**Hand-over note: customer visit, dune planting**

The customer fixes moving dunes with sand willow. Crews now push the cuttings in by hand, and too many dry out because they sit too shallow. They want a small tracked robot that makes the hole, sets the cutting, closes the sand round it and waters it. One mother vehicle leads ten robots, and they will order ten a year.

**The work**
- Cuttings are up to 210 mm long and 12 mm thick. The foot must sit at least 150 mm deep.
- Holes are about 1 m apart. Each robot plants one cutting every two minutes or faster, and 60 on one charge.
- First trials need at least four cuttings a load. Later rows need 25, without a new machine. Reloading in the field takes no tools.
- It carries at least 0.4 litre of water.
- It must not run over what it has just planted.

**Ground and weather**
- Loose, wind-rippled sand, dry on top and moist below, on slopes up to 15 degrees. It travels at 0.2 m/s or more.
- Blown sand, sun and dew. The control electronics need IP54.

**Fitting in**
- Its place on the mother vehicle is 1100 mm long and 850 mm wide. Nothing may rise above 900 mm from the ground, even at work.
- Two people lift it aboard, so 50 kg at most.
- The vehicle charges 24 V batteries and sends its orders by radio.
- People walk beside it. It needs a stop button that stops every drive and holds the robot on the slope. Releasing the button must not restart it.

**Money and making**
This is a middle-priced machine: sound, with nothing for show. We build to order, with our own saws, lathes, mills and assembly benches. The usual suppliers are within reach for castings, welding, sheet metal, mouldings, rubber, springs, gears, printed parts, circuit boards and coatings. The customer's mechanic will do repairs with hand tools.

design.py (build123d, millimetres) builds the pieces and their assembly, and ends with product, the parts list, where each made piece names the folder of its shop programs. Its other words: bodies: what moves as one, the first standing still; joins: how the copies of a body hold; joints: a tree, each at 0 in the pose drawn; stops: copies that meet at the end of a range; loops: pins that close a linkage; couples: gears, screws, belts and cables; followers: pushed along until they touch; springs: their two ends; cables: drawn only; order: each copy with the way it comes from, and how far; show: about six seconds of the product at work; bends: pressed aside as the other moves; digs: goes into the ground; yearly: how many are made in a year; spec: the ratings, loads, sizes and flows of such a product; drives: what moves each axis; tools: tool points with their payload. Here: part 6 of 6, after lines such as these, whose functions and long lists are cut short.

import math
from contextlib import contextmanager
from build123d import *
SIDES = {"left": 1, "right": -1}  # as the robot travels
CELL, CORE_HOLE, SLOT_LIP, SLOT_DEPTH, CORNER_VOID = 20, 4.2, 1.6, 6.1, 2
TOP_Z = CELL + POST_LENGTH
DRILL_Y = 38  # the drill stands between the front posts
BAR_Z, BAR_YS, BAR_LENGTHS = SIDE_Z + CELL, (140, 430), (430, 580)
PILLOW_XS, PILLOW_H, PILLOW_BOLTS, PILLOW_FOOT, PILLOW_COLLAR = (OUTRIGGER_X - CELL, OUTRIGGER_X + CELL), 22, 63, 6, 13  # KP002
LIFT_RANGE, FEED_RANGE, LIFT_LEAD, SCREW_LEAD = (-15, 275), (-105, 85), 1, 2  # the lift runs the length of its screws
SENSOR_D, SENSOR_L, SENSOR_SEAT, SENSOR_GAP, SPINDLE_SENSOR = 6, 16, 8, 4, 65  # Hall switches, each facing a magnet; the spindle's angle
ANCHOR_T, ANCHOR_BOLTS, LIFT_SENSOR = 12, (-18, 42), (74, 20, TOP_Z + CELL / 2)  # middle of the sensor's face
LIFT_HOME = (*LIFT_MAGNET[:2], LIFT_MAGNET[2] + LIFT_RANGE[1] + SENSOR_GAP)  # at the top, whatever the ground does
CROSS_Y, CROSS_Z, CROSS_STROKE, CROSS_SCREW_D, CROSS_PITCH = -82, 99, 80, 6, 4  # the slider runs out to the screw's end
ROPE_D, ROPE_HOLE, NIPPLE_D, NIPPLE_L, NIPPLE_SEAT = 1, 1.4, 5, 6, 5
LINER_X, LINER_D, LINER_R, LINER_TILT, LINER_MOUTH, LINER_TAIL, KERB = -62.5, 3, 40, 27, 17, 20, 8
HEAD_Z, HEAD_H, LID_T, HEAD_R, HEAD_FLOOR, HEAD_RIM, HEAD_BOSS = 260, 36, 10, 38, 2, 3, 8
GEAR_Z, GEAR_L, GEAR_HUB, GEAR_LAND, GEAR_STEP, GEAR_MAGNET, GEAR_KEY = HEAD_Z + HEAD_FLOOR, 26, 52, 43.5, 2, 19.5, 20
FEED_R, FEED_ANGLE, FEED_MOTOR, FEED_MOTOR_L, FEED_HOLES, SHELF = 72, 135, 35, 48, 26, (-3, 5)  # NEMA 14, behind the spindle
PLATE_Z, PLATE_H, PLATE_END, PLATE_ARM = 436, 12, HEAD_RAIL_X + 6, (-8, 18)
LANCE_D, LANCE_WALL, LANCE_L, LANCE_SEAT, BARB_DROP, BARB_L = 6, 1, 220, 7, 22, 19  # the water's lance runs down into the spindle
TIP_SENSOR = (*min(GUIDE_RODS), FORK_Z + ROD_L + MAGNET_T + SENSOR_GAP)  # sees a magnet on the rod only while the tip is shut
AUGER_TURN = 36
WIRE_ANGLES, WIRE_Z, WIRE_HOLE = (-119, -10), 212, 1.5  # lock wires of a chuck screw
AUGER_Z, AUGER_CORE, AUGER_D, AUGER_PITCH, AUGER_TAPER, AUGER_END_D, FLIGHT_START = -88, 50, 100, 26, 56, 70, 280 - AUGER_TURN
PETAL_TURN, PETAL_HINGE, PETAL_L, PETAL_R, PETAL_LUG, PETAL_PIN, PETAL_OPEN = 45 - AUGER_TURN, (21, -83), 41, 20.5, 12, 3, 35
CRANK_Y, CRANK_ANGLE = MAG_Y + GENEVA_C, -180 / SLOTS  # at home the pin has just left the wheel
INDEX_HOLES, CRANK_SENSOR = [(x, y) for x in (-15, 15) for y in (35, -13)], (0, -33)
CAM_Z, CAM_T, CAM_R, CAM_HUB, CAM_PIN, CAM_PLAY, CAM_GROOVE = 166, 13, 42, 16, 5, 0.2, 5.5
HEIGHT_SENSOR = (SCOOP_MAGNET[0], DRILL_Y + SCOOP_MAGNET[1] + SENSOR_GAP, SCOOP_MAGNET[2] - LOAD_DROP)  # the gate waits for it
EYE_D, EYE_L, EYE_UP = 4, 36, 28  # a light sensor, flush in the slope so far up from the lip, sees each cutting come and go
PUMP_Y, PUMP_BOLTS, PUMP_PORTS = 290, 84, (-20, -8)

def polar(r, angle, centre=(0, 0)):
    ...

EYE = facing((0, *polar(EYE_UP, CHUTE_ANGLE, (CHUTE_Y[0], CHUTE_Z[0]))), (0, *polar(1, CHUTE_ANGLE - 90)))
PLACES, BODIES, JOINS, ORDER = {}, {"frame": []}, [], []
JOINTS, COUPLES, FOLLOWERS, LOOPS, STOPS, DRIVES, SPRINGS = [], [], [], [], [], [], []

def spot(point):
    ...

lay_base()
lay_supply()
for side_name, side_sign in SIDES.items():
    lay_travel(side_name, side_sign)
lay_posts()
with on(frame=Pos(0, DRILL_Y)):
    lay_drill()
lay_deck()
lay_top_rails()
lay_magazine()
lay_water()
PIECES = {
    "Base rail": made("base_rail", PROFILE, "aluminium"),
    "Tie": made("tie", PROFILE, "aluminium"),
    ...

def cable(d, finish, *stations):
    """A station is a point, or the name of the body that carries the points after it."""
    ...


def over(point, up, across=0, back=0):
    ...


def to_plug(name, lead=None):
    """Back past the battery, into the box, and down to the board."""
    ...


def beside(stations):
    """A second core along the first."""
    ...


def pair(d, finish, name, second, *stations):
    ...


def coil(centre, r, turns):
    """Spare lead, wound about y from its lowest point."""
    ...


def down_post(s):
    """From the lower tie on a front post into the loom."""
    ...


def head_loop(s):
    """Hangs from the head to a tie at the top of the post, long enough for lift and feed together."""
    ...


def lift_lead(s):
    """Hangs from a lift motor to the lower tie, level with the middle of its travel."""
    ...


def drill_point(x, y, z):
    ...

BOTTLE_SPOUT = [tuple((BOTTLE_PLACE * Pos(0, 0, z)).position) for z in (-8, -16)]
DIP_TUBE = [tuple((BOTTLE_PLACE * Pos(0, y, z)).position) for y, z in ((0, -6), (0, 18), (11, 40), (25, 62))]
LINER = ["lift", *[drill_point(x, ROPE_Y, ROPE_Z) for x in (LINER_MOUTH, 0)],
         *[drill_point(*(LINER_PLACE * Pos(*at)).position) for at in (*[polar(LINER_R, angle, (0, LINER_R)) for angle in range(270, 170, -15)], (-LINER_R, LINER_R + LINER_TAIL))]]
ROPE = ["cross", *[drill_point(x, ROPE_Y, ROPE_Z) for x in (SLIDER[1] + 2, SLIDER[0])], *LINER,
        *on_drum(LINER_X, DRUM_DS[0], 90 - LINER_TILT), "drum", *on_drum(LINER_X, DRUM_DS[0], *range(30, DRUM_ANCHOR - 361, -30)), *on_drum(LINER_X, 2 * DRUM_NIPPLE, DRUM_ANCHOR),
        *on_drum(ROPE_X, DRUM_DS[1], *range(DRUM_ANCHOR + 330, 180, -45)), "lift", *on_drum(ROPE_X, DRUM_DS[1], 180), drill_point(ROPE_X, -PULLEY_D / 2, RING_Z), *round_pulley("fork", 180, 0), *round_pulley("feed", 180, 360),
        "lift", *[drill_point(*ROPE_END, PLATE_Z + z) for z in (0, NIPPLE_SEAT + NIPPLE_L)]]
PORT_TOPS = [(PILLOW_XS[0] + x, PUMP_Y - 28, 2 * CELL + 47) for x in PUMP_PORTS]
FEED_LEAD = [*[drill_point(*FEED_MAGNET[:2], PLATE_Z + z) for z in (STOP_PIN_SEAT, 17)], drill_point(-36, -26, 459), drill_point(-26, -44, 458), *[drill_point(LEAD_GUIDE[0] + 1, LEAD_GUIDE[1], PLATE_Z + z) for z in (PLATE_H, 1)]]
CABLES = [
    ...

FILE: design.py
    cable(2, "black plastic", over(LIFT_SENSOR, 0, back=DRILL_Y + SENSOR_L), (75, 84, 438), (86, 76, 452), (120, 30, 448), (140, 14, 432), (138, 16, 385), (138, 39, 283), (146, 74, 203), (148, 78, 154), (148, 100, 132), (150, 150, 112), *coil((158, 178, 123), 14, 2), (146, 228, 106), (108, 262, 110), *to_plug("lift sensor")),  # lift sensor
    *[cable(3, "black plastic", *lift_lead(s), *to_plug(f"{side} lift motor")) for side, s in SIDES.items()],  # lift motors
    cable(3, "black plastic", (PILLOW_XS[0] - 14, PUMP_Y + 34, 59), (188, 350, 59), (140, 390, 50), (104, 385, 90), *to_plug("pump")[1:]),  # pump
    cable(2, "black plastic", "feed", *[drill_point(*polar(r, SPINDLE_SENSOR), GEAR_Z + GEAR_MAGNET) for r in (44, 48)], (30, 86, 280), (56, 86, 278), *head_loop(1), *to_plug("spindle sensor")),  # spindle sensor
    cable(3, "black plastic", "feed", *[drill_point(*polar(FEED_R + FEED_MOTOR / 2 + r, FEED_ANGLE), HEAD_Z + SHELF[1] + FEED_MOTOR_L - z) for r, z in ((4, 3.5), (12, 8))], (-78, 100, 284), *head_loop(-1), *to_plug("feed motor")),  # feed motor
    cable(2, "#b03040 plastic", "lift", *FEED_LEAD, (-38, -8, 433.5), (-54, 0, 412), (-64, 2, 372), (-76, 2, 340), "frame", (-88, 2, 320), *coil((-104, 0, 330), 13, 2), (-134, 20, 326), (-139, 44, 340), (-132, 53, 350), (-128, 55, 284), *down_post(-1), *to_plug("feed sensor")),  # feed sensor
    cable(2, "black plastic", "feed", *[drill_point(*over(TIP_SENSOR, SENSOR_L + z)) for z in (0, 3)], (-42, 36, 319), (-46, 54, 304), (-66, 68, 300), (-80, 76, 286), *beside(head_loop(-1)), *to_plug("tip sensor")),  # tip sensor
    cable(2, "black plastic", *[drill_point(*LIFT_HOME[:2], z) for z in (LIFT_HOME[2] + SENSOR_L, TOP_Z + CELL, TOP_Z + CELL + 3)], (-104, 66, 448), (-130, 84, 446), (-140, 88, 438), (-140, 88, 418), (-134, 76, 384), (-129, 53, 360), (-129, 53, 284), *down_post(-1), *to_plug("lift home sensor")),  # lift's home sensor
    cable(2, "black plastic", *[over(HEIGHT_SENSOR, 0, back=SENSOR_L + y) for y in (0, 20)], (8, 150, 112), (-30, 190, 122), (-66, 260, 114), *to_plug("height sensor")),  # loading height
    cable(2, "black plastic", *[(EYE * Pos(0, 0, EYE_L + z)).position for z in (0, 5)], (-4, 160, 104), (-30, 194, 119), (-64, 260, 112), *to_plug("cutting sensor")),  # light sensor

    *pair(2.4, "#1c2c4c plastic", "cross motor", "cross encoder", "lift", drill_point(-204, CROSS_Y, CROSS_Z - 14.5), (-202, -36, 52), (-190, 0, 28), "frame", (-168, 36, 50), (-146, 46, 170), (-140, 50, 208), (-132, 54, 214), *down_post(-1)),  # cross motor and its encoder
    cable(3, "black plastic", (0, CRANK_Y + 94.4, 138.5), (-4, 330, 134), (-50, 380, 120), *to_plug("index motor")),  # index motor
    cable(2, "black plastic", *[(CRANK_SENSOR[0], CRANK_Y + CRANK_SENSOR[1], CAM_Z - SENSOR_L - z) for z in (1, 7)], (16, 166, 134), (32, 186, 130), (36, 224, 128), (50, 280, 120), *to_plug("crank sensor")),  # crank sensor
    cable(8, "#e2e0cc silicone", *BOTTLE_SPOUT, (222, 226, 150), (214, 226, 124), (200, 252, 116), (*PORT_TOPS[1][:2], 98), PORT_TOPS[1]),  # water to the pump
    cable(7, "#e2e0cc silicone", PORT_TOPS[0], (185, 258, 106), (176, 236, 140), (152, 218, 189), (146, 196, 269), (143, 187, 356), (142, 170, 425), (126, 166, 448), (92, 160, 444), (80, 132, 400), (78, 116, 344), "lift", (70, 100, 324), (54, 92, 350), (30, 84, 392), (8, 72, 411), drill_point(0, BARB_L, PLATE_Z - BARB_DROP)),  # water to the lance
    cable(4.8, "#e2e0cc silicone", *DIP_TUBE),  # reaches the lowest point of the lying bottle
    cable(ROPE_D, "steel", *ROPE),  # stainless wire rope 7 x 49, 560 N; it only pulls, with 60 N at most before the drum and 240 N after it
    cable(LINER_D, "white plastic", *LINER),  # its PTFE liner, glued into the carriage
    *[cable(0.6, "steel", "auger", *[drill_point(*polar(r, angle + AUGER_TURN), z) for r, angle, z in ((21, a, WIRE_Z), (22.9, a, WIRE_Z - 2), *[(22.9, a + (-51 - a) * k / 4, WIRE_Z - 10 * k) for k in (1, 2, 3, 4)], (30.4, -51, 168.5), (29.4, -43, 161), (28.6, -34, 157))]) for a in WIRE_ANGLES],  # lock wires of a chuck screw
    cable(2.5, "white plastic", (137, 54, 285), (137.5, 30, 285), (132, 25.5, 285), (117, 25.5, 285)),  # ties
    *[cable(2.5, "white plastic", *[(s * x, y, z) for x, y in ((123, 48), (123, 55), (126, 57), (129, 55), (127, 48))]) for s in SIDES.values() for z in (200, 372)],
    cable(2.5, "white plastic", (100, 106, 443), (132, 106, 443), (138, 106, 436), (138, 106, 420)),
    cable(2.5, "white plastic", (205, 146, 161), (205, 132, 161), (205, 127, 154), (205, 127, 138)),
    *[cable(1.5, "white plastic", (x, BAR_YS[0] + 8, 159), (x - 5, BAR_YS[0] + 4, 171), (x - 11, BAR_YS[0], 182)) for x in (165, 190)],  # their tails
]

product = {
    "name": "Tracked sand-willow planter",
    "yearly": 10,  # one mother vehicle leads ten planters
    "pieces": PIECES,
    "bodies": BODIES,
    "joins": JOINS,
    "joints": JOINTS,
    "stops": STOPS,
    "loops": LOOPS,
    "couples": COUPLES,
    "followers": FOLLOWERS,
    "springs": SPRINGS,
    "bends": [["Felt ring-1", "Sleeve-1"]],
    "drives": DRIVES,
    "tools": [{"on": "Auger-1", "at": spot((0, DRILL_Y, AUGER_Z - PETAL_L)), "payload_kg": 0.5}],  # a cutting, up to 210 long and 12 thick, and the sand on the flights
    "digs": ["Auger-1", "Petal-1", "Petal-2", "Sleeve-1", "Felt ring-1", *[f"{pin}-{k + 1}" for pin in ("Pin 3x8", "Pin 3x28") for k in range(len(PLACES[pin]))]],
    "cables": CABLES,
    "order": ORDER,
    "show": [
        {"move": {"lift": LIFT_RANGE[1]}, "seconds": 1},
        {"move": {"left front axle": -180, "right front axle": -180}, "seconds": 1, "steady": True},  # the drill trails, so that no plant passes under the frame
        {"move": {"lift": 5, "feed": FEED_RANGE[1]}, "seconds": 1},  # the collar comes down to the sand
        {"move": {"feed": FEED_RANGE[0], "auger": -1080 - AUGER_TURN}, "seconds": 1.8, "steady": True},  # it stops with the window to the rear
        {"move": {"crank": 360}, "seconds": 1.2, "steady": True},
        {"move": {"lift": 20}, "seconds": 0.2},  # the tip opens over the floor of its hole
        {"move": {"cross": CROSS_STROKE}, "seconds": 0.6},
        {"move": {"feed": FEED_RANGE[1], "auger": 0}, "seconds": 1.2, "steady": True},  # turning back, the flights return the sand
        {"move": {"lift": 100}, "seconds": 0.4},  # the open tip rises clear of the cutting, which stands 42 over the sand
        {"move": {"cross": 0}, "seconds": 0.5},
    ],
    "spec": {
        "grams": 40000,
        "volts": 24,
        "work": [{"drive": "cross", "by": "motor", "out": "petal 1", "travel": 34, "newtons": 880, "rated": 50}],  # 20 N of sand at 22 from the hinge, on both petals
    },
}
